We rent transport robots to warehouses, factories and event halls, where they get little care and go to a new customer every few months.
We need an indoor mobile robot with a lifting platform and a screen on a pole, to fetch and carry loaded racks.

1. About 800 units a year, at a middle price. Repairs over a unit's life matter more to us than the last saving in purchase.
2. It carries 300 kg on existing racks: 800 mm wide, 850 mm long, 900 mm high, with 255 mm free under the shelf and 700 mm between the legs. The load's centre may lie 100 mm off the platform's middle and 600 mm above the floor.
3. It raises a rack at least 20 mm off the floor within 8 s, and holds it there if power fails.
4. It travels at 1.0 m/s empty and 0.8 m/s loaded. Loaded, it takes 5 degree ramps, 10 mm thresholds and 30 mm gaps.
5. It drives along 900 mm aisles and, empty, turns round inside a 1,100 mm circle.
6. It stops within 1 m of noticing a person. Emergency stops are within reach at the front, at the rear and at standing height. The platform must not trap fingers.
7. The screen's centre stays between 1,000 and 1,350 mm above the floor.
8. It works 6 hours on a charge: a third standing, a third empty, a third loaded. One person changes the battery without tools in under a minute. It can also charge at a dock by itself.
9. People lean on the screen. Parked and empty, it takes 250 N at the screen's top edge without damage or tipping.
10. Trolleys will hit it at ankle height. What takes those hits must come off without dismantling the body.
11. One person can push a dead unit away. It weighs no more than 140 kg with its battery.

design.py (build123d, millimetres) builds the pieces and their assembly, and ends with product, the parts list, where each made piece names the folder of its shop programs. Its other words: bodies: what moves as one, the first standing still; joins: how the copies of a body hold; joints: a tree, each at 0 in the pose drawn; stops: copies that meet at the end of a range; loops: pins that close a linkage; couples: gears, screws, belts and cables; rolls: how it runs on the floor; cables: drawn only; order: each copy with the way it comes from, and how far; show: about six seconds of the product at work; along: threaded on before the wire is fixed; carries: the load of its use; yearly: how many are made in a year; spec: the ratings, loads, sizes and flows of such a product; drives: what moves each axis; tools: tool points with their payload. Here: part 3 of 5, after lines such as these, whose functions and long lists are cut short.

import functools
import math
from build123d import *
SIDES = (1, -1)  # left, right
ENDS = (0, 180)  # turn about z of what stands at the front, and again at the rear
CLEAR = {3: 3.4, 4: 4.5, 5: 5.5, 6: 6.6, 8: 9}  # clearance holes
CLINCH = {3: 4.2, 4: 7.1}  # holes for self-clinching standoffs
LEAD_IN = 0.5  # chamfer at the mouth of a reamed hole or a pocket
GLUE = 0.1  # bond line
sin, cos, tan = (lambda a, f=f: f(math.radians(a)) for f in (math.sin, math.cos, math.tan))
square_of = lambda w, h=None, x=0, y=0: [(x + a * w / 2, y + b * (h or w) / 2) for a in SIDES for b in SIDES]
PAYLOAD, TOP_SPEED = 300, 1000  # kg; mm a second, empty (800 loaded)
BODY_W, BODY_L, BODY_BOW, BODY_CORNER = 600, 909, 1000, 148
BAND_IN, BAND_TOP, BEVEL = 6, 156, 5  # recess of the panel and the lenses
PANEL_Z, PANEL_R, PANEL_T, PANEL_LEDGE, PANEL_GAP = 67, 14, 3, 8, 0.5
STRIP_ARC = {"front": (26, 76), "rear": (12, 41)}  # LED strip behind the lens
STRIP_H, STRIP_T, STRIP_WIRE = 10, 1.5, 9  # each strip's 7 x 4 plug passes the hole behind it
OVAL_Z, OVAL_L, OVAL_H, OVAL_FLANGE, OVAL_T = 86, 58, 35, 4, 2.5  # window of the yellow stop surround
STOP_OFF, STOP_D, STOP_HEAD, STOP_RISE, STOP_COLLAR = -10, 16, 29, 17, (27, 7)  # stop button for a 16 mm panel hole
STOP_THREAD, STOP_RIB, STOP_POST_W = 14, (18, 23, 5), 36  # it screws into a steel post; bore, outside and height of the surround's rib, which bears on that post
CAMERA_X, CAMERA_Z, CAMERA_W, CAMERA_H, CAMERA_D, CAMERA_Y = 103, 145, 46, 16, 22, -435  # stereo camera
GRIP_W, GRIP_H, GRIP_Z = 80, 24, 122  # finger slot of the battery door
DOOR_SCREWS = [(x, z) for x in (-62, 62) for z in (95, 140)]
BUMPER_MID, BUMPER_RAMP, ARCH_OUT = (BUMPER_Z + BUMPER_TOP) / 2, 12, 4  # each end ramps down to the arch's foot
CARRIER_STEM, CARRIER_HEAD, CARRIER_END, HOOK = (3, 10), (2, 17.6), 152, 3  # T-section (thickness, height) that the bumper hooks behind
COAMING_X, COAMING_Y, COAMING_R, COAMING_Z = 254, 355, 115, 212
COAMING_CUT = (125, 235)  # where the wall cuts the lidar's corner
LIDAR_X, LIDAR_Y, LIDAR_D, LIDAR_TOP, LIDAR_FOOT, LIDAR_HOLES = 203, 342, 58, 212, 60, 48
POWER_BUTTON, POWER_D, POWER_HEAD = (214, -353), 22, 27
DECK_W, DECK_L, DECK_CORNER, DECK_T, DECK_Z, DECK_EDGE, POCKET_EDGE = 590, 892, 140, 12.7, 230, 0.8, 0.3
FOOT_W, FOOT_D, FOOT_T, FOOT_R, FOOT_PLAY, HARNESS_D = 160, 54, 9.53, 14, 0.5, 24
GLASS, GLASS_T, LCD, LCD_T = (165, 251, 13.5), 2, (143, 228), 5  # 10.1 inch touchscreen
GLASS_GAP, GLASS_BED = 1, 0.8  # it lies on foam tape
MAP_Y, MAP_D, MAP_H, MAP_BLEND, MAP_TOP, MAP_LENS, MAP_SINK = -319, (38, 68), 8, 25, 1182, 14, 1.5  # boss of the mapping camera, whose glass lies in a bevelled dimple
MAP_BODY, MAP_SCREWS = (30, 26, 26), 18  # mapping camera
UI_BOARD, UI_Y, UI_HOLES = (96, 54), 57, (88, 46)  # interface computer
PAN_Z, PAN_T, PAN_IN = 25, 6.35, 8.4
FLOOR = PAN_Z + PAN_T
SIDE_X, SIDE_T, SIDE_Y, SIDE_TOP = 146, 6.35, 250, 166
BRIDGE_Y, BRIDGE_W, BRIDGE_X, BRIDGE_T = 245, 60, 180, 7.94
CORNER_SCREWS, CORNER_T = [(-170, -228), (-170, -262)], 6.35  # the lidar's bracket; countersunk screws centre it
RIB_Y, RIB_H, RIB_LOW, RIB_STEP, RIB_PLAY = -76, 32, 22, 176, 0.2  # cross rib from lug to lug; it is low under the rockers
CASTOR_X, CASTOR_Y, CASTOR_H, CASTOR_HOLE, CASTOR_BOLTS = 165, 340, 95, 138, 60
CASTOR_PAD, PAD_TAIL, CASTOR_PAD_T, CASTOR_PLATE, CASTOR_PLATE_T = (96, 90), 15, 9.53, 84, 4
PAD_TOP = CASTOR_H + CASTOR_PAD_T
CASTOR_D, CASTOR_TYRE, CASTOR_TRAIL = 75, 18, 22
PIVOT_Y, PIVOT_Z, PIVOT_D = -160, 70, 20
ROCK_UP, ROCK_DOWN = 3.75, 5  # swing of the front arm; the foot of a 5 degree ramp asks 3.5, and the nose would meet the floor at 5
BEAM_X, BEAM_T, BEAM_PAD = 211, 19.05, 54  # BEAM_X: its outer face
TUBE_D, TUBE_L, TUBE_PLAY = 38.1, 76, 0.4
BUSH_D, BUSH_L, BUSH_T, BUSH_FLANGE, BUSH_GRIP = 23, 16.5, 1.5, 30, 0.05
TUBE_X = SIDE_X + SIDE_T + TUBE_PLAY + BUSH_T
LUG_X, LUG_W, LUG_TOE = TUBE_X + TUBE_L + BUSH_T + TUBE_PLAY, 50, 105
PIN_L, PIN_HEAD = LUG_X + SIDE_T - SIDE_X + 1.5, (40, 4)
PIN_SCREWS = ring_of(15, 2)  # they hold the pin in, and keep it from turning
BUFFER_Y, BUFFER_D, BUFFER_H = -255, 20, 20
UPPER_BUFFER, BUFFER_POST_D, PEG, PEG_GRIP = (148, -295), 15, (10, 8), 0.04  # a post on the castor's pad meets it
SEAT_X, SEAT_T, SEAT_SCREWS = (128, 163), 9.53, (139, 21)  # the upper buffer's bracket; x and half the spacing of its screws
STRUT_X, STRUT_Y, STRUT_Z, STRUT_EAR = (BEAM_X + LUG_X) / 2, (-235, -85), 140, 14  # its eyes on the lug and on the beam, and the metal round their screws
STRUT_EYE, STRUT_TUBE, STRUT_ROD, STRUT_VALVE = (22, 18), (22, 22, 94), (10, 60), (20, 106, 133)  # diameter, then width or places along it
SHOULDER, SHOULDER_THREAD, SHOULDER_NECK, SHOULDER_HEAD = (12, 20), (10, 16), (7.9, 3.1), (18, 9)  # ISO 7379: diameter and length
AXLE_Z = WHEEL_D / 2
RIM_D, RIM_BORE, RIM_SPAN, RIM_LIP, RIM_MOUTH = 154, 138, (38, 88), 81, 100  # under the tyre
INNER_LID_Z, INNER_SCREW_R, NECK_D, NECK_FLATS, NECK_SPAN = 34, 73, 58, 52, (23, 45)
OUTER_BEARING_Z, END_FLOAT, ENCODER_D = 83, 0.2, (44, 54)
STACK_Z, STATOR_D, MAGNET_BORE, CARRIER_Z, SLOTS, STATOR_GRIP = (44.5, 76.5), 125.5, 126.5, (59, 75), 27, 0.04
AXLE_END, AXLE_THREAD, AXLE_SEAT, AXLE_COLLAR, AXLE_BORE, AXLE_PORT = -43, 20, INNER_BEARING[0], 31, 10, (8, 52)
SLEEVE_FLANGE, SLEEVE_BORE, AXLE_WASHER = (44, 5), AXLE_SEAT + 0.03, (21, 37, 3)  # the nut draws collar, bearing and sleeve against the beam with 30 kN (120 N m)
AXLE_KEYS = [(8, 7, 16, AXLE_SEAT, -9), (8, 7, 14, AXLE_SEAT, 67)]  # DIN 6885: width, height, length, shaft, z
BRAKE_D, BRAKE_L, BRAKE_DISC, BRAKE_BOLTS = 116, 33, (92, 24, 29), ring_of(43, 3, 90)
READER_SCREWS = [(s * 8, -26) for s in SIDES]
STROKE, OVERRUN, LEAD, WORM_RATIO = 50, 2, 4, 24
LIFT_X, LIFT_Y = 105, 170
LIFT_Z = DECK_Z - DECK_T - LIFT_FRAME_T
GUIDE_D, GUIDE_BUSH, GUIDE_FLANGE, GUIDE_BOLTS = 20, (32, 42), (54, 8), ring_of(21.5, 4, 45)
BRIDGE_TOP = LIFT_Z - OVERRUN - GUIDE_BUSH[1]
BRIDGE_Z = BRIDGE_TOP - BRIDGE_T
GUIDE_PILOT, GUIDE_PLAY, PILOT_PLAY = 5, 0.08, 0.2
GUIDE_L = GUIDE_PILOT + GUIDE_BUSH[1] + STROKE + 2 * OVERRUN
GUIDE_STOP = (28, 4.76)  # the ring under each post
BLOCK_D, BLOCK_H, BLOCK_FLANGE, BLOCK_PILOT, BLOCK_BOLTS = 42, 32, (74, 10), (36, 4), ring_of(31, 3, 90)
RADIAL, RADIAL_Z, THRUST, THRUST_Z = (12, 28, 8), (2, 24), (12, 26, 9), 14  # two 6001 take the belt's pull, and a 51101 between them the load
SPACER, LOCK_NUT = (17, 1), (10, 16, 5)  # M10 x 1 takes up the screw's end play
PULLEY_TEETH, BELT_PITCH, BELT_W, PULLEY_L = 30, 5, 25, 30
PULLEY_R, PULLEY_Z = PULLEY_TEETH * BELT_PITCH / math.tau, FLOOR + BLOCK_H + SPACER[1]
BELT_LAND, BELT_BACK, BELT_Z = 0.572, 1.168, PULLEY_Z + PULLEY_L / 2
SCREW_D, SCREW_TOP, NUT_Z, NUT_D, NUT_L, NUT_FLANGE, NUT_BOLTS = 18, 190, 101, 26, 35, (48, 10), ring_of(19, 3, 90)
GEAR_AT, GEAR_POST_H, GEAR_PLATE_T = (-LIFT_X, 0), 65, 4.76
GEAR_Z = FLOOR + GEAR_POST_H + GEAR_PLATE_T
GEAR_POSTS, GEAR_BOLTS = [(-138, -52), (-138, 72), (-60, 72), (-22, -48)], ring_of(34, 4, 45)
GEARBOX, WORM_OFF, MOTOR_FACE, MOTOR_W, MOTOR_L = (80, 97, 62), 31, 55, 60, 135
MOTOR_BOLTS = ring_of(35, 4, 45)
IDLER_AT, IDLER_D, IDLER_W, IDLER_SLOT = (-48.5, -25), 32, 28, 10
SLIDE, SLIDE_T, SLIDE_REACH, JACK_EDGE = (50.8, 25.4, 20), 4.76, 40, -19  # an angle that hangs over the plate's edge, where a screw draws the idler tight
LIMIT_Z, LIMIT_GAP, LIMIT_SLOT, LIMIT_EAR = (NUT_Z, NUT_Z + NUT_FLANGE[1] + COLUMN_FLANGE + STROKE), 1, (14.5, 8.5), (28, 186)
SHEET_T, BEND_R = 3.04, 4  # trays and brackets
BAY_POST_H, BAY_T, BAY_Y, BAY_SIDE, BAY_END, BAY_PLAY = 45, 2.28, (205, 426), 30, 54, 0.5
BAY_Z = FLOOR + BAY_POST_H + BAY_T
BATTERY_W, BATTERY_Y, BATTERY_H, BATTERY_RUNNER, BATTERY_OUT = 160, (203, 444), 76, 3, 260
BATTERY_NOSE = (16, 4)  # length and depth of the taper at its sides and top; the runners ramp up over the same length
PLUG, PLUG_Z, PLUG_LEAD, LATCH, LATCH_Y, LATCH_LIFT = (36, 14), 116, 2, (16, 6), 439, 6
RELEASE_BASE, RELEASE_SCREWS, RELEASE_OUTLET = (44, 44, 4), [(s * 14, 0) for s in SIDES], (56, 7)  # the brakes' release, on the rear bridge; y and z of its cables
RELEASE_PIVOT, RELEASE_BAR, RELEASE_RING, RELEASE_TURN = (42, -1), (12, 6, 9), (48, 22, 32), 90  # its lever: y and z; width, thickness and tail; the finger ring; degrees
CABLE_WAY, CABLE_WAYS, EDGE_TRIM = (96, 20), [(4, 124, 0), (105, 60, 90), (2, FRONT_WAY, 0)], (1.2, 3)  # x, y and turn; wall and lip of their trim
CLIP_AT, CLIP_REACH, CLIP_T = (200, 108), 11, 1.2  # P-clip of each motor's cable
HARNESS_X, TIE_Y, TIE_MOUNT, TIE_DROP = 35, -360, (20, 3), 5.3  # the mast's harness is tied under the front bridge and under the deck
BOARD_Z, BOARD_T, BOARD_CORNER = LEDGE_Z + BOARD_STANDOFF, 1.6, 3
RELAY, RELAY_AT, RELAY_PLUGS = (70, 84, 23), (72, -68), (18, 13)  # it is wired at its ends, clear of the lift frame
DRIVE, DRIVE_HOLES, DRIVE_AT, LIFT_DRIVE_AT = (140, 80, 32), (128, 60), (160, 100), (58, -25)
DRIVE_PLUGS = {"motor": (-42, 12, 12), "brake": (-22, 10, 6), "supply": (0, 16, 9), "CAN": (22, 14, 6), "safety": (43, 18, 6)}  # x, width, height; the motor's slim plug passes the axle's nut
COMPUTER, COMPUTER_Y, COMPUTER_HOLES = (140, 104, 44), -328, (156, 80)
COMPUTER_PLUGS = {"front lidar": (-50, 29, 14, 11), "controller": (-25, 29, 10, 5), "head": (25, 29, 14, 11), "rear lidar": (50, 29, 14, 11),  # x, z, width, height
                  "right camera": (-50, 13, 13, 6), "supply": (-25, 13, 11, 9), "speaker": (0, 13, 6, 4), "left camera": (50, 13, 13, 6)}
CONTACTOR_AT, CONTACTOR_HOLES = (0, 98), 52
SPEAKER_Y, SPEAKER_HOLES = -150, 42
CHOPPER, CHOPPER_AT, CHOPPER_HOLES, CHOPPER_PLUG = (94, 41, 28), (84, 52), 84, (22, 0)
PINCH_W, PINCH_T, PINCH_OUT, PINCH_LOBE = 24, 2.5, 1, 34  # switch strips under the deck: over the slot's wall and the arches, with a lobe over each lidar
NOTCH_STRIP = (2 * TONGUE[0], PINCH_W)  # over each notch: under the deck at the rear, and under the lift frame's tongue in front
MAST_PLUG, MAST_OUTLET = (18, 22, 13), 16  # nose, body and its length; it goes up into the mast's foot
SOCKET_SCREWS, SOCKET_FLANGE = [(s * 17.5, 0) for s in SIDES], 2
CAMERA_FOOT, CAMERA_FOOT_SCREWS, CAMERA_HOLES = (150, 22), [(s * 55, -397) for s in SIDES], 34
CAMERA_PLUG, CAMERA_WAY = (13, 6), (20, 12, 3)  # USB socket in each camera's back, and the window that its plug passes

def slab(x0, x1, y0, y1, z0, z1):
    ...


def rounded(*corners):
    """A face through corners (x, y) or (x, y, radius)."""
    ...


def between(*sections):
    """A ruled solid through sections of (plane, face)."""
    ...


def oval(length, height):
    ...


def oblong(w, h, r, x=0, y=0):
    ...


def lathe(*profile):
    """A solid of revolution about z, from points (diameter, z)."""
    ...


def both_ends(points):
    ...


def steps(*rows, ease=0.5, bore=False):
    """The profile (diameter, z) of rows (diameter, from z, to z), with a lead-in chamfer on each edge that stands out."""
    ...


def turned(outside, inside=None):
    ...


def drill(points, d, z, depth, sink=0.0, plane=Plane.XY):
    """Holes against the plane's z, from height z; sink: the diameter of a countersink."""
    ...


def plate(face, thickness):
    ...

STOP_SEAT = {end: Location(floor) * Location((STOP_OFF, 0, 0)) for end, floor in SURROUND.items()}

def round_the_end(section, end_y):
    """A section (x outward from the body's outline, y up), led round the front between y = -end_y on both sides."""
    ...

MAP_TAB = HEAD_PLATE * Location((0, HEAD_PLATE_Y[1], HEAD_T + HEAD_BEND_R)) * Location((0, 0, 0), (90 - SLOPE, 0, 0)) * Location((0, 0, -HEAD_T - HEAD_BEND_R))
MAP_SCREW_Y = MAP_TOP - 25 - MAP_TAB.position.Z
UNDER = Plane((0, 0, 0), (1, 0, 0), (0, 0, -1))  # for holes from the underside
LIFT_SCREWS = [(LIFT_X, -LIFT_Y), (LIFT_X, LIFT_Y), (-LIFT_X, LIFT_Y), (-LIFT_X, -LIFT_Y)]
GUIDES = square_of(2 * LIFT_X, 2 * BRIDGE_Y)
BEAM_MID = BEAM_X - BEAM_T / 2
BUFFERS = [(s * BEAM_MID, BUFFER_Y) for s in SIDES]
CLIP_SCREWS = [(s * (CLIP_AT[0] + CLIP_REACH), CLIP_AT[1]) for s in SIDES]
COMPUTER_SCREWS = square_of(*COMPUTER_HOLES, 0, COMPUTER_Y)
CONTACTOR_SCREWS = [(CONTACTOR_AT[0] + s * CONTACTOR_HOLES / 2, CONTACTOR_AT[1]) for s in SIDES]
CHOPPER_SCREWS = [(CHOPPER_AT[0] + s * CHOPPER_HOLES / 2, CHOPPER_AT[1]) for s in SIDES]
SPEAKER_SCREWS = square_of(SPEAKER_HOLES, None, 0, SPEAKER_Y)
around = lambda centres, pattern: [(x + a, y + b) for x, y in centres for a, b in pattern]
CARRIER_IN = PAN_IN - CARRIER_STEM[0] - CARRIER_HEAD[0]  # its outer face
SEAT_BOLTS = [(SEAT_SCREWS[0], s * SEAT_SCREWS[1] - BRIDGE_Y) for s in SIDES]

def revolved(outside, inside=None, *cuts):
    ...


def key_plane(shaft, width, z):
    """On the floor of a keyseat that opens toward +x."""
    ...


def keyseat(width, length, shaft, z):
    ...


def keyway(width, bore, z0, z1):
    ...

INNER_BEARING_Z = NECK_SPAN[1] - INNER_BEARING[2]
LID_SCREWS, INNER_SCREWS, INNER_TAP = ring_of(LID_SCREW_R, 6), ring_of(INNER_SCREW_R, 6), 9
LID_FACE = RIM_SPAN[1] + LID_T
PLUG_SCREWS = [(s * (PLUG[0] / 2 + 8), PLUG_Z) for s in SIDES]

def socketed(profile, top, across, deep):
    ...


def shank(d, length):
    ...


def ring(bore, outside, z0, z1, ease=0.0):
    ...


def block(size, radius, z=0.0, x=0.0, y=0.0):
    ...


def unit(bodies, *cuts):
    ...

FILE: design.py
def make_castor_plate():
    """Origin on the mounting face, which looks up."""
    return unit([block((CASTOR_PLATE, CASTOR_PLATE, CASTOR_PLATE_T), 8, -CASTOR_PLATE_T), lathe((0, -3), (56, -3), (56, -11), (12, -11), (12, -16.2), (20, -16.2), (20, -18.5), (0, -18.5))],
                drill(square_of(CASTOR_BOLTS), CLEAR[8], 0, CASTOR_PLATE_T))


CASTOR_AXLE = Plane((0, CASTOR_TRAIL, CASTOR_D / 2 - CASTOR_H), (0, 1, 0), (1, 0, 0))


def make_castor_fork():
    low = CASTOR_D / 2 - CASTOR_H
    web = rounded((11, -15), (29, -15), (CASTOR_TRAIL + 13, low - 13, 11), (CASTOR_TRAIL - 15, low - 13, 11), (-8, -26, 4), (11, -21))
    return unit([ring(12.2, 60, -16, -11.1), Solid.extrude(Plane.YZ.offset(-4.5).from_local_coords(web), (9, 0, 0))], drill([(0, 0)], 12.1, 6, 12, 0, CASTOR_AXLE))


def make_castor_wheels():
    half = [(12, 4.7), (CASTOR_D - 4, 4.7), (CASTOR_D, 6.7), (CASTOR_D, 2.7 + CASTOR_TYRE), (CASTOR_D - 4, 4.7 + CASTOR_TYRE), (52, 4.7 + CASTOR_TYRE), (48, CASTOR_TYRE), (20, CASTOR_TYRE), (20, 4 + CASTOR_TYRE), (0, 4 + CASTOR_TYRE)]
    return unit(lathe(*((d, -z) for d, z in reversed(half)), *half))


def make_rubber_buffer():
    return unit(lathe((0, -6), (6, -6), (6, 0), (BUFFER_D, 0), (BUFFER_D, BUFFER_H - 1), (BUFFER_D - 2, BUFFER_H), (0, BUFFER_H)))


STRUT_L = STRUT_Y[1] - STRUT_Y[0]


def strut_eye(z):
    """The strut lies along z, and its eyes along x."""
    return Location(Plane((0, 0, z), z_dir=(1, 0, 0))) * ring(SHOULDER[0] + 0.05, STRUT_EYE[0], -STRUT_EYE[1] / 2, STRUT_EYE[1] / 2, LEAD_IN)


def make_strut_tube():
    d, z0, z1 = STRUT_TUBE
    return unit([strut_eye(0), turned(steps((12, 8, z0), (d, z0, z1), ease=1.5))], drill([(0, 0)], STRUT_ROD[0] + 0.1, z1, z1 - z0 - 6))


def make_strut_rod():
    """The solenoid in its head works the piston's valve through the hollow rod."""
    d, z0, z1 = STRUT_VALVE
    return unit([strut_eye(STRUT_L), turned(steps((*STRUT_ROD, z0), (d, z0, z1), (12, z1, STRUT_L - 8), ease=1))])


def make_shoulder_screw():  # ISO 7379
    (d, length), (m, reach), (neck, relief), (head, high) = SHOULDER, SHOULDER_THREAD, SHOULDER_NECK, SHOULDER_HEAD
    return socketed([*shank(m, reach), (m, -relief), (neck, -relief), (neck, 0), *steps((d, 0, length), (head, length, length + high), ease=0.3), (0, length + high)], length + high, 6, 4.9)


RELEASE_HINGE = Location(Plane((0, *RELEASE_PIVOT), (0, 1, 0), (-1, 0, 0)))
RELEASE_W = RELEASE_BAR[0] + 16  # over its cheeks


def make_release_base():
    """Origin on the rear bridge. The lever hangs between two cheeks behind the bridge, and meets their roof at both ends of its swing."""
    (y, z), (w, t, tail), half, (nose, top) = RELEASE_PIVOT, RELEASE_BAR, RELEASE_W / 2, (v + 7 for v in RELEASE_OUTLET)
    bodies = [block(RELEASE_BASE, 4), slab(-half, half, 10, nose, 0, top), slab(-half, half, BRIDGE_W / 2 + 1, y + 10, z - 5, 0)]
    slot = [slab(-w / 2 - 0.2, w / 2 + 0.2, y - tail - 2, *ends) for ends in ((y + t / 2, z - 6, z + tail + 2), (nose + 1, z - 6, z + t / 2))]
    outlets = drill([(0, 0)], 4.2, half, RELEASE_W, 0, Plane((0, *RELEASE_OUTLET), z_dir=(1, 0, 0))) + drill([(0, -RELEASE_OUTLET[0])], 8, 0, RELEASE_OUTLET[1], 0, UNDER)
    return unit(bodies, slot, outlets, drill([(0, 0)], 4.1, half, RELEASE_W, 0, Plane(RELEASE_HINGE)), drill(RELEASE_SCREWS, CLEAR[5], RELEASE_BASE[2], RELEASE_BASE[2]))


def make_release_lever():
    """Origin on its pivot. Stowed, it lies above the battery; pulled down, it draws both wires by 19.6 and stands in the battery's way."""
    (w, t, tail), (reach, bore, outside) = RELEASE_BAR, RELEASE_RING
    pin = Solid.make_cylinder(2, RELEASE_W, Plane((-RELEASE_W / 2, 0, 0), z_dir=(1, 0, 0)))
    return unit([slab(-w / 2, w / 2, -tail, reach - bore / 2 - 2, -t / 2, t / 2), Location((0, reach, 0)) * ring(bore, outside, -t / 2, t / 2, 1), pin])


def make_pivot_bush():
    return revolved([(BUSH_FLANGE, -BUSH_T), (BUSH_FLANGE, 0), (BUSH_D + BUSH_GRIP, 0), (BUSH_D + BUSH_GRIP, BUSH_L - BUSH_T)], [(PIVOT_D, -BUSH_T), (PIVOT_D, BUSH_L - BUSH_T)])


SCREW_KEY = (4, 4, 20)
LOCK_Z = FLOOR + RADIAL_Z[0]  # the lock nut's face
SCREW_END, SCREW_JOURNAL, SCREW_SHOULDER = LOCK_Z - LOCK_NUT[2] - 1.5, LOCK_Z + 1.5, PULLEY_Z + PULLEY_L + SPACER[1]


def make_lead_screw():
    """Tr18 x 4, drawn plain; its end is machined inside the thread's root of 13.5. Heights as in the robot."""
    shape = turned(steps((LOCK_NUT[0], SCREW_END, SCREW_JOURNAL), (RADIAL[0], SCREW_JOURNAL, SCREW_SHOULDER), (SCREW_D, SCREW_SHOULDER, SCREW_TOP)))
    return unit(shape, keyseat(SCREW_KEY[0], SCREW_KEY[2], RADIAL[0], BELT_Z))


def make_lift_nut():
    return revolved(steps((NUT_FLANGE[0], 0, NUT_FLANGE[1]), (NUT_D, NUT_FLANGE[1], NUT_L)), [(SCREW_D + 0.1, 0), (SCREW_D + 0.1, NUT_L)], drill(NUT_BOLTS, CLEAR[5], NUT_FLANGE[1], NUT_FLANGE[1]))


SET_SCREW = Plane((-16, 0, PULLEY_L / 2), (0, 1, 0), (-1, 0, 0))  # sunk between two teeth


def make_pulley():
    tip = 2 * (PULLEY_R - BELT_LAND)
    with BuildPart() as part:
        add(turned([(52, 0), (52, 1.5), (tip, 1.5), (tip, PULLEY_L - 1.5), (52, PULLEY_L - 1.5), (52, PULLEY_L)], [(12, 0), (12, PULLEY_L)]))
        with BuildSketch(Plane.XY.offset(1.5)):
            with PolarLocations(tip / 2 - 0.6, PULLEY_TEETH):
                Circle(1.55)
        extrude(amount=PULLEY_L - 3, mode=Mode.SUBTRACT)
        add([keyway(4, 12, 0, PULLEY_L), *drill([(0, 0)], 4, 10, 22, 0, SET_SCREW)], mode=Mode.SUBTRACT)
    return part.part


def belt_line(outward):
    """The belt's pitch line, moved outward; the idler bears on its back, so its radius counts negative."""
    wheels = [(Vector(c), PULLEY_R + outward) for c in (*LIFT_SCREWS[:3], GEAR_AT)] + [(Vector(IDLER_AT), outward - IDLER_D / 2 - BELT_BACK), (Vector(LIFT_SCREWS[3]), PULLEY_R + outward)]
    runs = []
    for (a, ra), (b, rb) in zip(wheels, wheels[1:] + wheels[:1]):
        normal = (b - a).normalized().rotate(Axis.Z, -math.degrees(math.acos((ra - rb) / (b - a).length)))
        runs.append((a + normal * ra, b + normal * rb))
    edges = []
    for (p, q), (r, _) in zip(runs, runs[1:] + runs[:1]):
        edges += [Edge.make_line(p, q), Edge.make_tangent_arc(q, q - p, r)]
    return Wire(edges)


def make_belt():
    return plate((Face(belt_line(BELT_BACK)) - Face(belt_line(-BELT_LAND))).face(), BELT_W)


IDLER_Z = BELT_Z - IDLER_W / 2


def make_idler_stud():
    top = GEAR_Z - GEAR_PLATE_T - IDLER_Z
    return unit(lathe((0, -2.2), (18, -2.2), (18, -0.2), (12, -0.2), (12, IDLER_W + 0.2), (18, IDLER_W + 0.2), (18, top), (0, top)), drill([(0, 0)], 8, top, 16))


# The gearbox is drawn about its output, from its mounting face; the worm and the motor lie along +x.
WORM = Plane((MOTOR_FACE, WORM_OFF, GEARBOX[2] / 2), (0, 1, 0), (1, 0, 0))
OUTPUT_END = PULLEY_Z - GEAR_Z


def make_gearbox_housing():
    w, length, _ = GEARBOX
    bodies = [block(GEARBOX, 6, 0, 0, (length - w) / 2), WORM.from_local_coords(block((MOTOR_W, MOTOR_W, MOTOR_FACE - w / 2), 4, w / 2 - MOTOR_FACE))]
    wheel = lathe((0, -1), (17.1, -1), (17.1, 20.8), (54, 20.8), (54, 41.2), (17.1, 41.2), (17.1, 56), (0, 56))
    worm = WORM.from_local_coords(lathe((0, -88), (10.1, -88), (10.1, -75.2), (18, -75.2), (18, -34.8), (10.1, -34.8), (10.1, -27), (24, -27), (24, 1), (0, 1)))
    return unit(bodies, wheel, worm, drill(GEAR_BOLTS, 5, 0, 12, 0, UNDER), drill(MOTOR_BOLTS, 4, 0, 12, 0, WORM))


def make_gearbox_output():
    shaft = lathe((0, OUTPUT_END), (12, OUTPUT_END), (12, OUTPUT_END + PULLEY_L), (17, OUTPUT_END + PULLEY_L), (17, 21), (24, 21), (24, 24), (47.6, 24), (47.6, 38), (24, 38), (24, 41), (17, 41), (17, 55), (0, 55))
    return unit(shaft, keyseat(4, SCREW_KEY[2], 12, BELT_Z - GEAR_Z))


def make_gearbox_worm():
    return unit(lathe((0, -87), (10, -87), (10, -75), (14, -75), (14, -35), (10, -35), (10, -26), (22, -26), (22, -2), (14, -2), (14, -24), (0, -24)).fuse(slab(6, 8, -5, 5, -24, -2)))


def make_motor_case():
    bodies = [block((MOTOR_W, MOTOR_W, 8), 4), block((MOTOR_W, MOTOR_W, MOTOR_L), 27), block((10, 30, 26), 2, 60, MOTOR_W / 2 + 4)]  # with its plug socket
    return unit(bodies, lathe((0, 0), (14.1, 0), (14.1, 15.8), (31, 15.8), (31, 70.2), (12.1, 70.2), (12.1, 122), (0, 122)), drill(MOTOR_BOLTS, CLEAR[4], 8, 8))


def make_motor_rotor():
    return unit(lathe((0, -23), (14, -23), (14, 16), (30, 16), (30, 70), (12, 70), (12, 120), (0, 120)), slab(6, 8, -7, 7, -24, -1))


def make_guide_bush():
    outside = steps((GUIDE_BUSH[0], -GUIDE_PILOT, 0), (GUIDE_FLANGE[0], 0, GUIDE_FLANGE[1]), (GUIDE_BUSH[0], GUIDE_FLANGE[1], GUIDE_BUSH[1]))
    return revolved(outside, steps((GUIDE_D, -GUIDE_PILOT, GUIDE_BUSH[1]), bore=True), drill(GUIDE_BOLTS, CLEAR[5], GUIDE_FLANGE[1], GUIDE_FLANGE[1]))


LIMIT_REACH = SIDE_X + SIDE_T - LIFT_X - NUT_FLANGE[0] / 2 - LIMIT_GAP  # from the side plate's outside to the switch's face


def make_limit_switch():
    return unit(lathe((0, -LIMIT_REACH), (8, -LIMIT_REACH), (8, 8), (0, 8)))


def sockets(points, size, plane=Plane.XY):
    """Keyed plug sockets, as hollows in a face."""
    return [plane.from_local_coords(block((*size, 6), 0.6, -6, x, y) - slab(x - 1, x + 1, y + size[1] / 2 - 1, y + size[1], -7, 1)) for x, y in points]


def make_servo_drive():
    length, w, h = DRIVE
    return unit([block((length, w, 4), 3), block((length - 26, w, h), 3)], drill(square_of(*DRIVE_HOLES), CLEAR[4], 4, 4), *(sockets([(x, 22)], size, Plane.XY.offset(h)) for x, *size in DRIVE_PLUGS.values()))


def make_computer():
    _, length, h = COMPUTER
    fins = [slab(x - 2, x + 2, -length, length, h - 8, h) for x in range(-60, 61, 8)]
    rear = Plane((0, length / 2, 0), (-1, 0, 0), (0, 1, 0))
    return unit([block(COMPUTER, 3), block((COMPUTER_HOLES[0] + 14, length, 3), 3)], fins, drill(square_of(*COMPUTER_HOLES), CLEAR[4], 3, 3), *(sockets([(-x, z)], size, rear) for x, z, *size in COMPUTER_PLUGS.values()))


def make_safety_relay():
    ends = [sockets([(t * RELAY_PLUGS[0], RELAY_PLUGS[1]) for t in SIDES], (26, 8), Plane((0, s * RELAY[1] / 2, 0), (-s, 0, 0), (0, s, 0))) for s in SIDES]
    return unit([block(RELAY, 2), block((20, RELAY[1] + 24, 3), 3)], drill([(0, s * (RELAY[1] / 2 + 6)) for s in SIDES], CLEAR[3], 3, 3), *ends)


def make_brake_chopper():
    length, w, h = CHOPPER
    return unit([block((length, w, 4), 3), block((length - 22, w, h), 3)], drill([(s * CHOPPER_HOLES / 2, 0) for s in SIDES], CLEAR[4], 4, 4), sockets([CHOPPER_PLUG], (12, 7), Plane.XY.offset(h)))


def make_mast_socket():
    """It sits in the mast's foot and opens downward."""
    body = turned(steps((HARNESS_D - 0.6, -FOOT_T, 0), (HARNESS_D + 4, 0, SOCKET_FLANGE), (MAST_PLUG[1], SOCKET_FLANGE, 18)))
    ears = plate(oval(2 * SOCKET_SCREWS[0][0] + 9, 9), SOCKET_FLANGE)
    return unit([body, ears], drill([(0, 0)], MAST_PLUG[0], FOOT_T, 14, MAST_PLUG[0] + 1, UNDER), drill(SOCKET_SCREWS, CLEAR[3], SOCKET_FLANGE, SOCKET_FLANGE))


def make_mast_plug():
    """Its leads leave toward the rear."""
    nose, body, length = MAST_PLUG
    return unit([turned(steps((body, -length, 0), (nose + 0.03, 0, 12))), slab(-8.5, 8.5, 0, MAST_OUTLET, 0.5 - length, 8 - length)])


def make_contactor():
    studs = [Solid.make_cylinder(3, 58, Plane((0, s * 9, 0))) for s in SIDES]
    return unit([Solid.make_cylinder(20, 48), block((CONTACTOR_HOLES + 12, 18, 4), 5), *studs], drill([(s * CONTACTOR_HOLES / 2, 0) for s in SIDES], CLEAR[4], 4, 4))


def make_speaker():
    return unit([block((52, 52, 3), 4), lathe((0, 3), (46, 3), (32, 12), (32, 20), (0, 20))], lathe((0, 0), (44, 0), (20, 7), (0, 5)), drill(square_of(SPEAKER_HOLES), CLEAR[3], 3, 3))


def make_lidar():
    h = LIDAR_TOP - BRIDGE_Z
    body = lathe((0, 0), (LIDAR_D, 0), (LIDAR_D, 25), (LIDAR_D - 3, 27), (LIDAR_D - 4, h - 2), (LIDAR_D - 8, h), (0, h))
    return unit([block((LIDAR_FOOT, LIDAR_FOOT, 4), 6), body], drill(square_of(LIDAR_HOLES), CLEAR[3], 4, 4))


CAMERA_TAPS = [(s * CAMERA_HOLES / 2, 0) for s in SIDES]
CAMERA_SIDE = Plane((0, -CAMERA_H / 2, 0), (1, 0, 0), (0, -1, 0))
CAMERA_SIDE_TAPS = [(x, CAMERA_D / 2 - 2) for x, _ in CAMERA_TAPS]


def make_stereo_camera():
    """It looks along z, has its socket in its back, and is tapped there and in its underside."""
    lenses = drill([(-13, 0), (13, 0)], 8, CAMERA_D, 1, 9.5) + drill([(0, 0)], 5, CAMERA_D, 1)
    return unit(block((CAMERA_W, CAMERA_H, CAMERA_D), 2), lenses, sockets([(0, 0)], CAMERA_PLUG, UNDER), drill(CAMERA_TAPS, 3, 0, 6, 0, UNDER), drill(CAMERA_SIDE_TAPS, 3, 0, 6, 0, CAMERA_SIDE))


def make_mapping_camera():
    """In the frame of the bracket's upright tab: y is up."""
    w, h, deep = MAP_BODY
    barrel = Solid.make_cylinder(6, 6, Plane((0, MAP_SCREW_Y + h / 2, MAP_TAB.position.Y - MAP_Y), z_dir=(0, 1, 0)))
    return unit([slab(-w / 2, w / 2, MAP_SCREW_Y - h / 2, MAP_SCREW_Y + h / 2, -deep, 0), barrel], drill([(s * MAP_SCREWS / 2, MAP_SCREW_Y) for s in SIDES], 3, 0, 7))


def make_touchscreen():
    return unit([block((GLASS[0], GLASS[1], GLASS_T), GLASS[2], -GLASS_T), block((*LCD, LCD_T), 1.5, -GLASS_T - LCD_T)])


def make_screen_tape():
    return unit(block((*GLASS[:2], GLASS_BED), GLASS[2], -GLASS_T - GLASS_BED), block((LCD[0] + 3, LCD[1] + 3, LCD_T), 2, -LCD_T))


def make_interface_computer():
    return unit([block((*UI_BOARD, BOARD_T), 2), block((30, 30, 9), 1, 0, -14), block((16, 14, 9), 0.5, 0, 20, -18), block((22, 8, 6), 0.5, 0, 20, 18)], drill(square_of(*UI_HOLES), 3.2, BOARD_T, BOARD_T))


def make_stop_body():
    d, high = STOP_COLLAR
    return unit(lathe((0, -26), (14, -26), (14, -STOP_THREAD), (STOP_D, -STOP_THREAD), (STOP_D, 0), (d, 0), (d, high - 1), (d - 2, high), (14.2, high), (14.2, 1), (0, 1)))


def make_stop_head():
    with BuildPart() as part:
        add(lathe((0, 4), (14, 4), (14, STOP_COLLAR[1] + 2), (STOP_HEAD - 4, STOP_COLLAR[1] + 2), (STOP_HEAD, 11), (STOP_HEAD, STOP_RISE - 2), (STOP_HEAD - 4, STOP_RISE), (18, STOP_RISE), (16, STOP_RISE - 0.8), (0, STOP_RISE - 0.8)))
    return part.part


def make_power_button():
    return unit(lathe((0, -16), (POWER_D, -16), (POWER_D, 0), (POWER_HEAD, 0), (POWER_HEAD - 2, 1.6), (0, 2.2)))


def led_strip(end):
    """Stuck to the recess's floor, about the corner's centre."""
    a0, a1 = STRIP_ARC[end]
    r = BODY_CORNER - BAND_IN + GLUE
    section = Plane.XZ.from_local_coords(rounded((r, -STRIP_H / 2), (r + STRIP_T, -STRIP_H / 2), (r + STRIP_T, STRIP_H / 2), (r, STRIP_H / 2)))
    return unit(Solid.revolve(section, a1 - a0, Axis.Z))


def make_contact_strip():
    z, x = BUMPER_MID, GLUE - CARRIER_IN
    return unit(round_the_end(rounded((x, z - 6), (x + 7, z - 4, 2), (x + 7, z + 4, 2), (x, z + 6)), CARRIER_END))


def make_pinch_strip():
    """It follows the top of the slot's wall along one side, from notch to notch, and spreads over that side's lidar."""
    def edge(i):
        x, y, k, end = COAMING_X - i, COAMING_Y - i, i * tan(22), NOTCH_STRIP[0] / 2 + 0.5
        return rounded((end, -y), (x, -y, COAMING_R - i), (x, COAMING_CUT[1] - k, 30 - i), (COAMING_CUT[0] - k, y, 30 - i), (end, y))
    lobe = oval(4 * PINCH_LOBE, 2 * PINCH_LOBE).moved(Location((LIDAR_X, LIDAR_Y), 45) * Location((-PINCH_LOBE, 0)))
    return plate((edge(-PINCH_OUT - PINCH_W / 2) + lobe - edge(PINCH_W / 2 - PINCH_OUT)).face(), PINCH_T)


def make_notch_strip():
    return plate(oblong(*NOTCH_STRIP, 2), PINCH_T)


LATCH_HEAD_Z, LATCH_TOE = BAY_Z + 16, PANEL_Z + PANEL_LEDGE - 4  # the toe drops behind the sill of the shell's window


def make_battery():
    """As it lies in the robot: runners below, the plug's pocket in its tapered nose, a grip with the latch at the rear."""
    (y0, y1), w, top = BATTERY_Y, BATTERY_W / 2, BAY_Z + BATTERY_H
    (nose, taper), foot = BATTERY_NOSE, BAY_Z + BATTERY_RUNNER
    along = lambda x0, x1, *corners: Solid.extrude(Plane.YZ.offset(x0).from_local_coords(rounded(*corners)), (x1 - x0, 0, 0))
    half = [(w - taper, y0, 3), (w, y0 + nose), (w, y1, 5)]
    case = plate(rounded(*half, *((-p[0], *p[1:]) for p in reversed(half))), BATTERY_H).moved(Location((0, 0, foot)))
    case &= along(-w, w, (y0, foot), (y1, foot), (y1, top), (y0 + nose, top), (y0, top - taper))
    runners = [along(x - 6, x + 6, (y0, foot), (y0 + nose, BAY_Z), (y1 - 5, BAY_Z), (y1 - 5, foot)) for x in (-66, 66)]
    a, b = (v / 2 + 0.2 for v in LATCH)
    hollows = [slab(-PLUG[0] / 2 - 0.3, PLUG[0] / 2 + 0.3, y0, y0 + 12, PLUG_Z - PLUG[1] / 2 - 0.3, PLUG_Z + PLUG[1] / 2 + 0.3),
               slab(-GRIP_W / 2, GRIP_W / 2, y1 - 28, y1, GRIP_Z - GRIP_H / 2, GRIP_Z + GRIP_H / 2 + 6),
               slab(-a, a, LATCH_Y - b, LATCH_Y + b, BAY_Z, GRIP_Z), slab(-a, a, LATCH_Y, y1, BAY_Z, foot + 1), slab(-a - 4, a + 4, LATCH_Y - b, LATCH_Y + b, LATCH_HEAD_Z, LATCH_HEAD_Z + 4 + LATCH_LIFT),
               *(slab(x - 4, x + 4, y0, y0 + 3, z - 4, z + 4) for x, z in PLUG_SCREWS)]
    return unit([case, *runners], hollows, drill(DOOR_SCREWS, 4, y1, 9, 0, Plane((0, 0, 0), (-1, 0, 0), (0, 1, 0))))


def make_battery_latch():
    a, b = (v / 2 for v in LATCH)
    y0, y1, tip = LATCH_Y - b, LATCH_Y + b, BATTERY_Y[1] + 0.8
    toe = rounded((y0, LATCH_TOE + 4.5), (tip - 1, LATCH_TOE), (tip, LATCH_TOE), (tip, LATCH_TOE + 5), (y0, LATCH_TOE + 5))  # its ramp of 30 degrees rides over the sill
    return unit([slab(-a, a, y0, y1, LATCH_TOE + 5, GRIP_Z + 10), Solid.extrude(Plane.YZ.offset(-a).from_local_coords(toe), (2 * a, 0, 0)),
                 slab(-a - 3.8, a + 3.8, y0, y1, LATCH_HEAD_Z, LATCH_HEAD_Z + 4), slab(-34, 34, y0 - 8, y1, GRIP_Z + 7, GRIP_Z + 10)])

SOCKET = Plane((0, BAY_Y[0] - BEND_R - BAY_T, PLUG_Z), (-1, 0, 0), (0, 1, 0))  # on the front of the tray's end wall


def make_battery_socket():
    """Its tapered nose finds the battery's pocket."""
    nose = between((Plane.XY.offset(10), oblong(*PLUG, 1.5)), (Plane.XY.offset(15), oblong(*(v - 2 * PLUG_LEAD for v in PLUG), 1.5)))
    return unit([block((PLUG[0] + 28, PLUG[1] + 6, 8), 2, -8), block((*PLUG, 10), 1.5), nose], drill([(x, 0) for x, _ in PLUG_SCREWS], 3, 0, 8))


def cable_bush(hole, bore):
    """Rubber, 12 long and 0.3 larger than its hole; its collar lies on z = 0."""
    return revolved([(hole - 0.7, -12), (hole + 0.3, -11), (hole + 0.3, 0), (hole + 3, 0), (hole + 3, 1.5)], [(bore, -12), (bore, 1.5)])


def make_edge_trim():
    (length, width), (wall, lip) = CABLE_WAY, EDGE_TRIM
    with BuildPart() as part:
        extrude(oval(length + 2 * lip, width + 2 * lip), amount=wall, dir=(0, 0, 1))
        extrude(oval(length, width), amount=SHEET_T + wall, dir=(0, 0, -1))
        extrude(oval(length - 2 * wall, width - 2 * wall), amount=2 * SHEET_T, both=True, mode=Mode.SUBTRACT)
    return part.part


def make_cable_clip():
    """The cable runs along y above x = 0."""
    loop = Plane((0, -5, 3 + CLIP_T), z_dir=Vector(0, 1, 0))
    return unit([Solid.make_cylinder(3 + CLIP_T, 10, loop), slab(0, CLIP_REACH + 5, -5, 5, 0, 2 * CLIP_T)], Solid.make_cylinder(3.02, 10, loop), drill([(CLIP_REACH, 0)], 4.4, 2 * CLIP_T, 3))


def make_cable_tie():
    """With its mount, which hangs from z = 0."""
    side, thick = TIE_MOUNT
    return unit([block((side, side, thick), 2, -thick), slab(-9, 9, -1.8, 1.8, -TIE_DROP - 3.6, -thick)], slab(-7.8, 7.8, -2, 2, -TIE_DROP - 2.4, -thick))


def make_ring_terminal():
    """The wire leaves along x."""
    barrel = Solid.make_cylinder(2.45, 11.3, Plane((10.2, 0, 2), z_dir=(1, 0, 0)))
    return unit([Solid.make_cylinder(6, 0.8), slab(0, 11, -1.7, 1.7, 0, 0.8), barrel], drill([(0, 0)], 6.4, 0.8, 0.8))


def make_clinch_nut():
    return revolved([(CLINCH[3], -0.9), (CLINCH[3], 0), (6.3, 0), (6.3, 1.5)], [(3, -0.9), (3, 1.5)])


# ---------------------------------------------------------------- where each copy goes, in the order of assembly
# Screws and nuts that clamp metal are set with thread-locking compound; those that clamp plastic have a nylon patch.

PLACES, BODIES, JOINS, ORDER = {}, {"frame": []}, [], []
HERE, OVER = [Location()], Location((0, 0, 0), (180, 0, 0))
X, Y, Z = Vector(1, 0, 0), Vector(0, 1, 0), Vector(0, 0, 1)
NAME = {1: "left", -1: "right"}
listed = lambda v: [round(c, 4) + 0.0 for c in Vector(v)]
turn = lambda angle: Location((0, 0, 0), (0, 0, angle))
up = lambda z: Location((0, 0, z))
handed = lambda side, thickness: Location() if side > 0 else Location((0, 0, thickness), (0, 180, 0))  # a flat piece, turned over for the right side


def on(points, z=0.0, under=False, frame=Location()):
    """Places at points of a face; under: turned over."""
    return [frame * Location((x, y, z)) * (OVER if under else Location()) for x, y in points]


def upright(side, x, thickness):
    """A plate that stands along the robot, x from its middle."""
    return Location(Plane.YZ.offset(x if side > 0 else -x - thickness))


class Bench:
    """Where pieces are put together: the main line, or a group built aside. Places and ways are given in its frame."""

    def __init__(self, name=None, body="frame", frame=Location()):
        self.name, self.body, self.frame, self.steps = name, body, frame, [] if name else ORDER

    def note(self, piece, place, body):
        PLACES.setdefault(piece, []).append(self.frame * place)
        name = f"{piece}-{len(PLACES[piece])}"
        BODIES.setdefault(body or self.body, []).append(name)
        return name

    def step(self, names, way, travel, **words):
        way = (self.frame * Location(way)).position - self.frame.position
        first = not any("put" in s for s in self.steps)
        self.steps.append({"put": names, **({} if first or "in_place" in words else {"from": listed(way), "travel": travel}), **words})

    def put(self, piece, places=HERE, way=None, travel=50, body=None, join=None, **words):
        """Each copy comes in along its own z, if no way is given. join: (copy, kind)."""
        names, ways = [self.note(piece, p, body) for p in places], {}
        for name, place in zip(names, places):
            ways.setdefault(tuple(listed(Plane(place).z_dir if way is None else way)), []).append(name)
        for direction, together in ways.items():
            self.step(together, direction, travel, **words)
        if join:
            JOINS.extend([name, *join] for name in names)
        return names

    def unit(self, parts, way=Z, travel=50):
        """A bought unit, as (piece, place, body) of each part."""
        names = [self.note(*part) for part in parts]
        self.step(names, way, travel)
        return names

    def screws(self, size, places):
        return self.put(size, places, travel=int(size.split("x")[-1]) + 12)

    def take(self, group, way=Z, travel=200, **words):
        ORDER.append({"group": group.name, "steps": group.steps})
        self.step([f"@{group.name}"], way, travel, **words)


JOINTS, STOPS, COUPLES, DRIVES, LOOPS = [], [], [], [], []


def joint(name, kind, base, at, axis, **words):
    JOINTS.append({"name": name, "type": kind, "on": base, "moves": name, "at": listed(at), "axis": listed(axis), **words})


def castor(bench, name, x, y):
    place = Location((x, y, CASTOR_H))
    *_, wheels = bench.unit([("Castor plate", place, None), ("Castor fork", place, f"{name} swivel"), ("Castor wheels", place * Location(CASTOR_AXLE), f"{name} wheels")], -Z, 110)
    bench.screws("Cap screw M8x12", on(square_of(CASTOR_BOLTS), -CASTOR_PLATE_T, True, place))
    joint(f"{name} swivel", "hinge", bench.body, place.position, Z)
    joint(f"{name} wheels", "hinge", f"{name} swivel", (x, y + CASTOR_TRAIL, CASTOR_D / 2), X)
    return wheels


def bearing(bench, size, place, inner, outer, way):
    return bench.unit([(f"Bearing {size} inner ring", place, inner), (f"Bearing {size} outer ring", place, outer)], way, 40)


def stop_button(bench, name, place, way):
    case, head = bench.unit([("Stop button body", place, None), ("Stop button head", place, name)], way)
    joint(name, "slide", bench.body, (bench.frame * place).position, -Plane(bench.frame * place).z_dir, range=[0, 2], holds_by=[case, head])  # it latches inside, and a twist frees it
    STOPS.append({"joint": name, "at": 2, "between": [head, case]})
    return case


def hub_frame(side):
    return Location(Plane((side * BEAM_X, 0, AXLE_Z), Y, X * side))


def hub_motor(side):
    """The wheel turns round a stator that is keyed to a hollow, fixed axle."""
    rocker, wheel, hub = f"{NAME[side]} rocker", f"{NAME[side]} wheel", hub_frame(side)
    motor, inner, rim, outer = (Bench(f"{NAME[side]} {n}", body, hub) for n, body in (("hub motor", rocker), ("inner lid", wheel), ("rim", wheel), ("outer lid", wheel)))
    keys = [Location(key_plane(shaft, w, z)) for w, _, _, shaft, z in AXLE_KEYS]
    (axle,) = motor.put("Axle")
    motor.put("Stator key", keys[1:])
    core, _ = motor.unit([("Stator core", Location(), None), ("Stator winding", Location(), None)], Z, 70)
    JOINS.append([core, axle, "press"])
    motor.put("Encoder reader")
    motor.screws("Cap screw M3x8", on(READER_SCREWS, CARRIER_Z[1] + 2))

    (lid,) = inner.put("Inner lid")
    rings = bearing(inner, 6005, up(INNER_BEARING_Z), rocker, wheel, Z)
    JOINS.append([rings[1], lid, "press"])
    inner.put("Shaft seal", [up(NECK_SPAN[0])], -Z, join=(lid, "press"))
    motor.take(inner, -Z, 95)
    motor.put("Axle sleeve", HERE, -Z, 80)

    (ring_,) = rim.put("Rim")
    (magnets,) = rim.put("Magnet ring", HERE, -Z, 60, join=(ring_, "glue"))
    (tyre,) = rim.put("Tyre", HERE, Z, 70, join=(ring_, "glue"))
    motor.take(rim, Z, 80)
    motor.put("Cap screw M4x12", on(INNER_SCREWS, INNER_LID_Z, True), body=wheel)

    (lid,) = outer.put("Outer lid")
    rings = bearing(outer, 6003, up(OUTER_BEARING_Z), rocker, wheel, -Z)
    JOINS.append([rings[1], lid, "press"])
    outer.put("Encoder ring", [up(RIM_LIP)], -Z, join=(lid, "glue"))
    motor.take(outer, Z, 40)
    motor.put("Countersunk screw M4x10", on(LID_SCREWS, LID_FACE), body=wheel)

    brake, lever = turn(90 - 90 * side), f"{NAME[side]} brake lever"
    motor.unit([("Brake body", brake, None), ("Brake lever", brake, lever), ("Brake disc", Location(), wheel)], -Z, 80)
    joint(lever, "hinge", rocker, hub.position, -X)
    motor.put("Axle key", keys[:1])
    joint(wheel, "hinge", rocker, hub.position, X)
    # At 20 N m, the loaded robot's need on a 5 degree ramp, the coils carry 8 A/mm2 and lose 100 W; on the level they lose 3 W.
    # The peak is 63 kPa of shear in the air gap and 780 W for a second: it takes a loaded castor up a 10 mm step, met ahead at 0.1 m/s or more.
    DRIVES.append({"joint": wheel, "by": [core, magnets], "rated": 20, "peak": 50, "speed": round(math.degrees(TOP_SPEED / AXLE_Z)), "brake": True})
    return motor, axle, tyre


def rocker_group(side):
    """A rocker carries a drive wheel behind its pivot and a castor before it, so that grip grows with the load."""
    bench = Bench(f"{NAME[side]} rocker", f"{NAME[side]} rocker")
    joint(bench.body, "hinge", "frame", (side * BEAM_MID, PIVOT_Y, PIVOT_Z), X, range=[-ROCK_UP, ROCK_DOWN], holds_by="load")  # the floor under its two wheels sets it
    pivot, hub = Location(Plane((side * TUBE_X, PIVOT_Y, PIVOT_Z), Y, X * side)), hub_frame(side)
    (beam,) = bench.put("Rocker beam", [upright(side, BEAM_X - BEAM_T, BEAM_T)])
    (tube,) = bench.put("Pivot tube", [pivot], travel=80, join=(beam, "weld"))
    (pad,) = bench.put("Castor pad", [Location((side * CASTOR_X, -CASTOR_Y, CASTOR_H)) * handed(side, CASTOR_PAD_T)], -Z, join=(beam, "weld"))
    (post,) = bench.put("Buffer post", on([(side * UPPER_BUFFER[0], UPPER_BUFFER[1])], PAD_TOP), join=(pad, "press"))
    bench.put("Pivot bush", [pivot], -X * side, join=(tube, "press"))
    bench.put("Pivot bush", [pivot * up(TUBE_L) * OVER], X * side, join=(tube, "press"))
    motor, axle, tyre = hub_motor(side)
    bench.take(motor, X * side, 60)
    bench.put("Washer M20", [hub * up(-BEAM_T) * OVER])
    bench.put("Axle nut", [hub * up(-BEAM_T - AXLE_WASHER[2]) * OVER])
    bench.put("Axle cable bush", [hub * up(AXLE_END) * OVER], travel=20, join=(axle, "press"))  # it is slit, to go over the lead
    bench.screws("Cap screw M6x30", on(BRAKE_BOLTS, -BEAM_T, True, hub * turn(90 - 90 * side)))
    return bench, beam, post, tyre, castor(bench, f"front {NAME[side]} castor", side * CASTOR_X, -CASTOR_Y)


def rocker_strut(side):
    """It presses the drive wheel down with 120 N on an arm of 70: the drive wheels carry 45 % of the empty robot, and 38 % of the loaded one.
    It damps the rocker on the move, and locks it whenever the wheel's brake is closed. The robot then stands rigid on its front castors.
     A payload right over those castors loads each with 2.3 kN.
    For travel the payload's centre lies within 100 of the deck's middle, and at most 600 over the floor."""
    tube, rod = f"{NAME[side]} strut", f"{NAME[side]} strut rod"
    place = Location(Plane((side * STRUT_X, STRUT_Y[0], STRUT_Z), X, Y))
    lug, beam = (Location(Plane((side * x, y, STRUT_Z), Y, X * side * way)) for x, y, way in zip((LUG_X, BEAM_X), STRUT_Y, (-1, 1)))
    line.unit([("Strut tube", place, tube), ("Strut rod", place, rod)], Z, 80)
    line.put("Shoulder screw", [lug], travel=40)
    line.put("Shoulder screw nut", [lug * up(-SIDE_T) * OVER], travel=15)
    line.put("Shoulder screw", [beam], travel=40, body=f"{NAME[side]} rocker")
    joint(tube, "hinge", "frame", place.position, X)
    joint(rod, "slide", tube, place.position, Y)
    LOOPS.append({"between": [rod, f"{NAME[side]} rocker"], "at": [side * STRUT_X, STRUT_Y[1], STRUT_Z], "axis": listed(X)})


line = Bench()

# The welded frame
(PAN,) = line.put("Base pan", [up(PAN_Z)])
(RIB,) = line.put("Cross rib", [Location(Plane.XZ.offset(-RIB_Y - SIDE_T)) * Location((0, FLOOR))], Z, join=(PAN, "weld"))
SIDE_PLATES = line.put("Side plate", [upright(s, SIDE_X, SIDE_T) for s in SIDES], Z, join=(PAN, "weld"))
LUGS = line.put("Pivot lug", [upright(s, LUG_X, SIDE_T) * Location((PIVOT_Y, FLOOR)) for s in SIDES], Z, 100, join=(PAN, "weld"))
JOINS += [[name, RIB, "weld"] for name in SIDE_PLATES + LUGS]
BRIDGES = line.put("Guide bridge", [turn(a) * Location((0, -BRIDGE_Y, BRIDGE_Z)) for a in reversed(ENDS)])
JOINS += [[bridge, side, "weld"] for bridge in BRIDGES for side in SIDE_PLATES]
for s, side_plate in zip(SIDES, SIDE_PLATES):
    (gusset,) = line.put("Castor gusset", [Location(Plane.XZ.offset(-SIDE_Y - SIDE_T)) * Location((0, FLOOR)) * handed(s, SIDE_T)], Y, 150, join=(side_plate, "weld"))
    (pad,) = line.put("Rear castor pad", [up(CASTOR_H) * handed(s, CASTOR_PAD_T)], Y, 150, join=(side_plate, "weld"))
    JOINS += [[gusset, PAN, "weld"], [pad, gusset, "weld"]]
line.put("Stop post", [turn(a) * seat * up(-OVAL_T - STOP_RIB[2] - SIDE_T) for a, seat in zip(ENDS, STOP_SEAT.values())], Z, 100, join=(PAN, "weld"))
line.put("Bumper rail", [turn(a) * up(FLOOR) for a in ENDS], Z, 150, join=(PAN, "weld"))

# Running gear
WHEELS = [[f"rear {NAME[s]} castor wheels", castor(line, f"rear {NAME[s]} castor", s * CASTOR_X, CASTOR_Y)] for s in SIDES]
for s, buffer in zip(SIDES, line.put("Rubber buffer", on(BUFFERS, FLOOR), travel=150)):
    group, beam, post, tyre, front_castor = rocker_group(s)
    line.take(group, Z, 200)
    pin = Location(Plane((s * (LUG_X + SIDE_T), PIVOT_Y, PIVOT_Z), Y, -X * s))
    line.put("Pivot pin", [pin], X * s, 160)
    line.screws("Button screw M4x10", on(PIN_SCREWS, -PIN_HEAD[1], True, pin))
    rocker_strut(s)
    seat = Bench(f"{NAME[s]} buffer bracket")
    seat.put("Buffer bracket", [up(BRIDGE_TOP) * handed(s, SEAT_T)])
    (upper,) = seat.put("Rubber buffer", on([(s * UPPER_BUFFER[0], UPPER_BUFFER[1])], BRIDGE_TOP, True))
    line.take(seat, Z, 60)
    line.screws("Cap screw M6x20", on([(s * x, y) for x, y in SEAT_BOLTS], BRIDGE_TOP + SEAT_T))
    STOPS += [{"joint": group.body, "at": ROCK_DOWN, "between": [beam, buffer]}, {"joint": group.body, "at": -ROCK_UP, "between": [post, upper]}]
    WHEELS += [[f"{NAME[s]} wheel", tyre], [f"front {NAME[s]} castor wheels", front_castor]]
for a in ENDS:
    line.put("Lidar bracket", [turn(a) * up(BRIDGE_Z - CORNER_T)], path=[[-3 * cos(a), -20 * cos(a), 0], [0, -150 * cos(a), 0]])
line.screws("Countersunk screw M6x16", on(both_ends(CORNER_SCREWS), BRIDGE_TOP))

# Electronics on the pan and the side plates
line.put("Cable tie", on([(HARNESS_X, -BRIDGE_Y)], BRIDGE_Z), -Y, 60, join=(BRIDGES[1], "glue"))
line.put("Speaker", on([(0, SPEAKER_Y)], FLOOR), travel=150)
line.screws("Cap screw M3x8", on(SPEAKER_SCREWS, FLOOR + 3))
line.put("Navigation computer", on([(0, COMPUTER_Y)], FLOOR), path=[[0, -10, 0], [0, 0, 150]])
line.screws("Cap screw M4x8", on(COMPUTER_SCREWS, FLOOR + 3))
line.put("Contactor", on([CONTACTOR_AT], FLOOR), travel=150)
line.screws("Cap screw M4x10", on(CONTACTOR_SCREWS, FLOOR + 4))
line.put("Brake chopper", on([CHOPPER_AT], FLOOR), travel=150)
line.screws("Cap screw M4x10", on(CHOPPER_SCREWS, FLOOR + 4))
for place in [*(Location(Plane((s * (SIDE_X + SIDE_T), *DRIVE_AT), Y * s, X * s)) for s in SIDES), Location((*LIFT_DRIVE_AT, FLOOR), (0, 0, 180))]:
    line.put("Servo drive", [place], travel=150)
    line.screws("Cap screw M4x10", on(square_of(*DRIVE_HOLES), 4, frame=place))
line.put("Cable clip", [Location((s * CLIP_AT[0], CLIP_AT[1], FLOOR), (0, 0, a)) for s, a in zip(SIDES, ENDS)], travel=150)
line.screws("Button screw M4x8", on(CLIP_SCREWS, FLOOR + 2 * CLIP_T))

# The lift: one belt turns four lead screws. The switches end its travel at 0 and 50, and hard stops stand 2 beyond.
joint("lift", "slide", "frame", (0, 0, DECK_Z), Z, range=[-OVERRUN, STROKE + OVERRUN])


def pulley(bench, body):
    bench.put("Pulley key", [Location(key_plane(RADIAL[0], SCREW_KEY[0], BELT_Z))], body=body)
    (name,) = bench.put("Pulley", [up(PULLEY_Z)], -Z, 80, body)
    bench.put("Set screw M4x10", [up(PULLEY_Z) * Location(SET_SCREW)], body=body)
    return name


PULLEYS, SCREWS = [], []
for k, (x, y) in enumerate(LIFT_SCREWS, 1):
    name = f"lift screw {k}"
    jack, block_ = (Bench(f"{n} {k}", frame=Location((x, y, 0))) for n in ("screw jack", "bearing block"))
    SCREWS += jack.put("Lead screw", body=name)
    jack.put("Spacer ring", [up(SCREW_SHOULDER - SPACER[1])], -Z, 80, name)
    PULLEYS.append(pulley(jack, name))
    jack.put("Spacer ring", [up(PULLEY_Z - SPACER[1])], -Z, 50, name)
    upper = bearing(jack, 6001, up(FLOOR + RADIAL_Z[1]), name, "frame", -Z)
    jack.put("Spacer ring", [up(FLOOR + RADIAL_Z[1] - SPACER[1])], -Z, 40, name)
    washers = jack.unit([("Thrust bearing housing washer", up(FLOOR + THRUST_Z), None), ("Thrust bearing shaft washer", up(FLOOR + THRUST_Z), name)], -Z)
    (housing,) = block_.put("Bearing block", [up(FLOOR)])
    lower = bearing(block_, 6001, up(FLOOR + RADIAL_Z[0]), name, "frame", -Z)
    JOINS += [[lower[1], housing, "press"], *([ring_, SCREWS[-1], "press"] for ring_ in (upper[0], washers[1], lower[0]))]
    jack.take(block_, -Z)
    jack.put("Lock nut", [up(LOCK_Z) * OVER], travel=20, body=name)
    line.take(jack)
    line.screws("Cap screw M6x16", on(BLOCK_BOLTS, FLOOR + BLOCK_FLANGE[1], frame=jack.frame))
    joint(name, "hinge", "frame", (x, y, PULLEY_Z), Z)

line.put("Standoff M6x65", on(GEAR_POSTS, FLOOR), travel=150)
(BELT,) = line.put("Timing belt", [up(BELT_Z - BELT_W / 2)], in_place="wound")  # it is endless, and is dropped slack over the pulleys
gear, GEAR = Bench("lift gearmotor"), Location((*GEAR_AT, GEAR_Z))
WORM_AT = GEAR * Location(WORM)
gear.put("Gearbox plate", [up(GEAR_Z - GEAR_PLATE_T)])
_, OUTPUT, WORM_SHAFT = gear.unit([("Gearbox housing", GEAR, None), ("Gearbox output", GEAR, "gearbox output"), ("Gearbox worm", WORM_AT, "lift rotor")], Z, 60)
gear.screws("Button screw M5x12", on(GEAR_BOLTS, -GEAR_PLATE_T, True, GEAR))
LIFT_MOTOR = gear.unit([("Lift motor case", WORM_AT, None), ("Lift motor rotor", WORM_AT, "lift rotor")], X, 80)
JOINS.append([LIFT_MOTOR[1], WORM_SHAFT, "press"])  # the shaft slides into the worm's bore and drives it by a flat
gear.screws("Cap screw M4x16", on(MOTOR_BOLTS, 8, frame=WORM_AT))
gear.frame = Location((*GEAR_AT, 0))
GEAR_PULLEY = pulley(gear, "gearbox output")
gear.frame = Location((*IDLER_AT, 0))
gear.unit([("Idler stud", up(IDLER_Z), None), ("Idler roller", up(IDLER_Z), "idler")], -Z)
gear.put("Idler slide", [Location(Plane((SLIDE_REACH, 0, GEAR_Z + SLIDE_T), -X, -Y))], Z, 30)
gear.put("Washer M8", [up(GEAR_Z + SLIDE_T)], travel=15)
gear.screws("Cap screw M8x20", [up(GEAR_Z + SLIDE_T + 1.6)])
TENSIONER = Location(Plane((0, 0, GEAR_Z - GEAR_PLATE_T / 2), Y, X))  # this screw sets the belt; its nut locks it, and the M8 then holds the idler
gear.put("Nut M4", [TENSIONER * up(SLIDE_REACH)], travel=15)
gear.screws("Cap screw M4x16", [TENSIONER * up(JACK_EDGE - IDLER_AT[0] + 16)])
line.take(gear)
line.screws("Cap screw M6x16", on(GEAR_POSTS, GEAR_Z))
joint("gearbox output", "hinge", "frame", GEAR.position, Z)
joint("lift rotor", "hinge", "frame", WORM_AT.position, X)
joint("idler", "hinge", "frame", (*IDLER_AT, BELT_Z), Z)

for k, ((x, y), screw) in enumerate(zip(LIFT_SCREWS, SCREWS), 1):
    column = Bench(f"lift column {k}", "lift", Location((x, y, NUT_Z)))
    column.put("Lift column", [up(NUT_FLANGE[1])])
    (nut,) = column.put("Lift nut", HERE, -Z)
    column.screws("Button screw M5x20", on(NUT_BOLTS, 0, True))
    line.take(column)
    COUPLES.append({"follows": f"lift screw {k}", "drive": "lift", "ratio": -360 / LEAD, "between": [screw, nut], "unit": True})
# The motor drives the worm, and the one belt all four screws; the couples name this chain from the deck backward
COUPLES += [{"follows": "gearbox output", "drive": "lift screw 1", "between": [GEAR_PULLEY, PULLEYS[0]], "belt": BELT},
            {"follows": "lift rotor", "drive": "gearbox output", "ratio": WORM_RATIO, "between": [WORM_SHAFT, OUTPUT], "unit": True}]
# 0.64 N m through the worm (24:1, 70 %), the belt (95 %) and the screws (32 %) lift 5 kN; payload and deck ask 3.3 kN.
# The belt pulls 290 N with the payload and 440 N at 5 kN, of 450 N allowed. Set to 330 N a strand, it stays taut at the current limit of 7 kN (615 N).
# The screws lock themselves (lead angle 4.5 degrees). Wherever the deck closes to less than 25 over the slot's wall, its notches, the arches or the lidars,
# a finger meets a pinch strip first: the deck stops within 0.5 mm, and rises again.
DRIVES.append({"joint": "lift", "by": LIFT_MOTOR, "rated": 5000, "peak": 7000, "speed": round(3000 / 60 / WORM_RATIO * LEAD, 1), "brake": True})

GUIDE_BUSHES = []
for k, (x, y) in enumerate(GUIDES, 1):
    guide = Bench(f"lift guide {k}", "lift", Location((x, y, LIFT_Z - GUIDE_L)))
    guide.put("Guide post")
    (stop,) = guide.put("Guide stop", [OVER])
    guide.screws("Cap screw M8x16", [up(-GUIDE_STOP[1]) * OVER])
    GUIDE_BUSHES += guide.put("Guide bush", [up(GUIDE_PILOT + STROKE + OVERRUN)], travel=70, body="frame")
    STOPS.append({"joint": "lift", "at": STROKE + OVERRUN, "between": [stop, GUIDE_BUSHES[-1]]})
    line.take(guide)
    line.screws("Cap screw M5x16", on(around([(x, y)], GUIDE_BOLTS), BRIDGE_TOP + GUIDE_FLANGE[1]))
LIMITS = [Location(Plane((SIDE_X + SIDE_T, -LIFT_Y, z), Y, X)) for z in LIMIT_Z]
line.put("Limit switch nut", [p * up(-SIDE_T) * OVER for p in LIMITS], Y, 20)
line.put("Limit switch", LIMITS, travel=30)
line.put("Limit switch nut", LIMITS, travel=15)

# Battery bay, electronics tray and sensors
line.put("Ballast plate", [up(FLOOR)], path=[[0, 0, 25], [0, 300, 0]])  # in from the rear, over the bumper rail and under the bridge
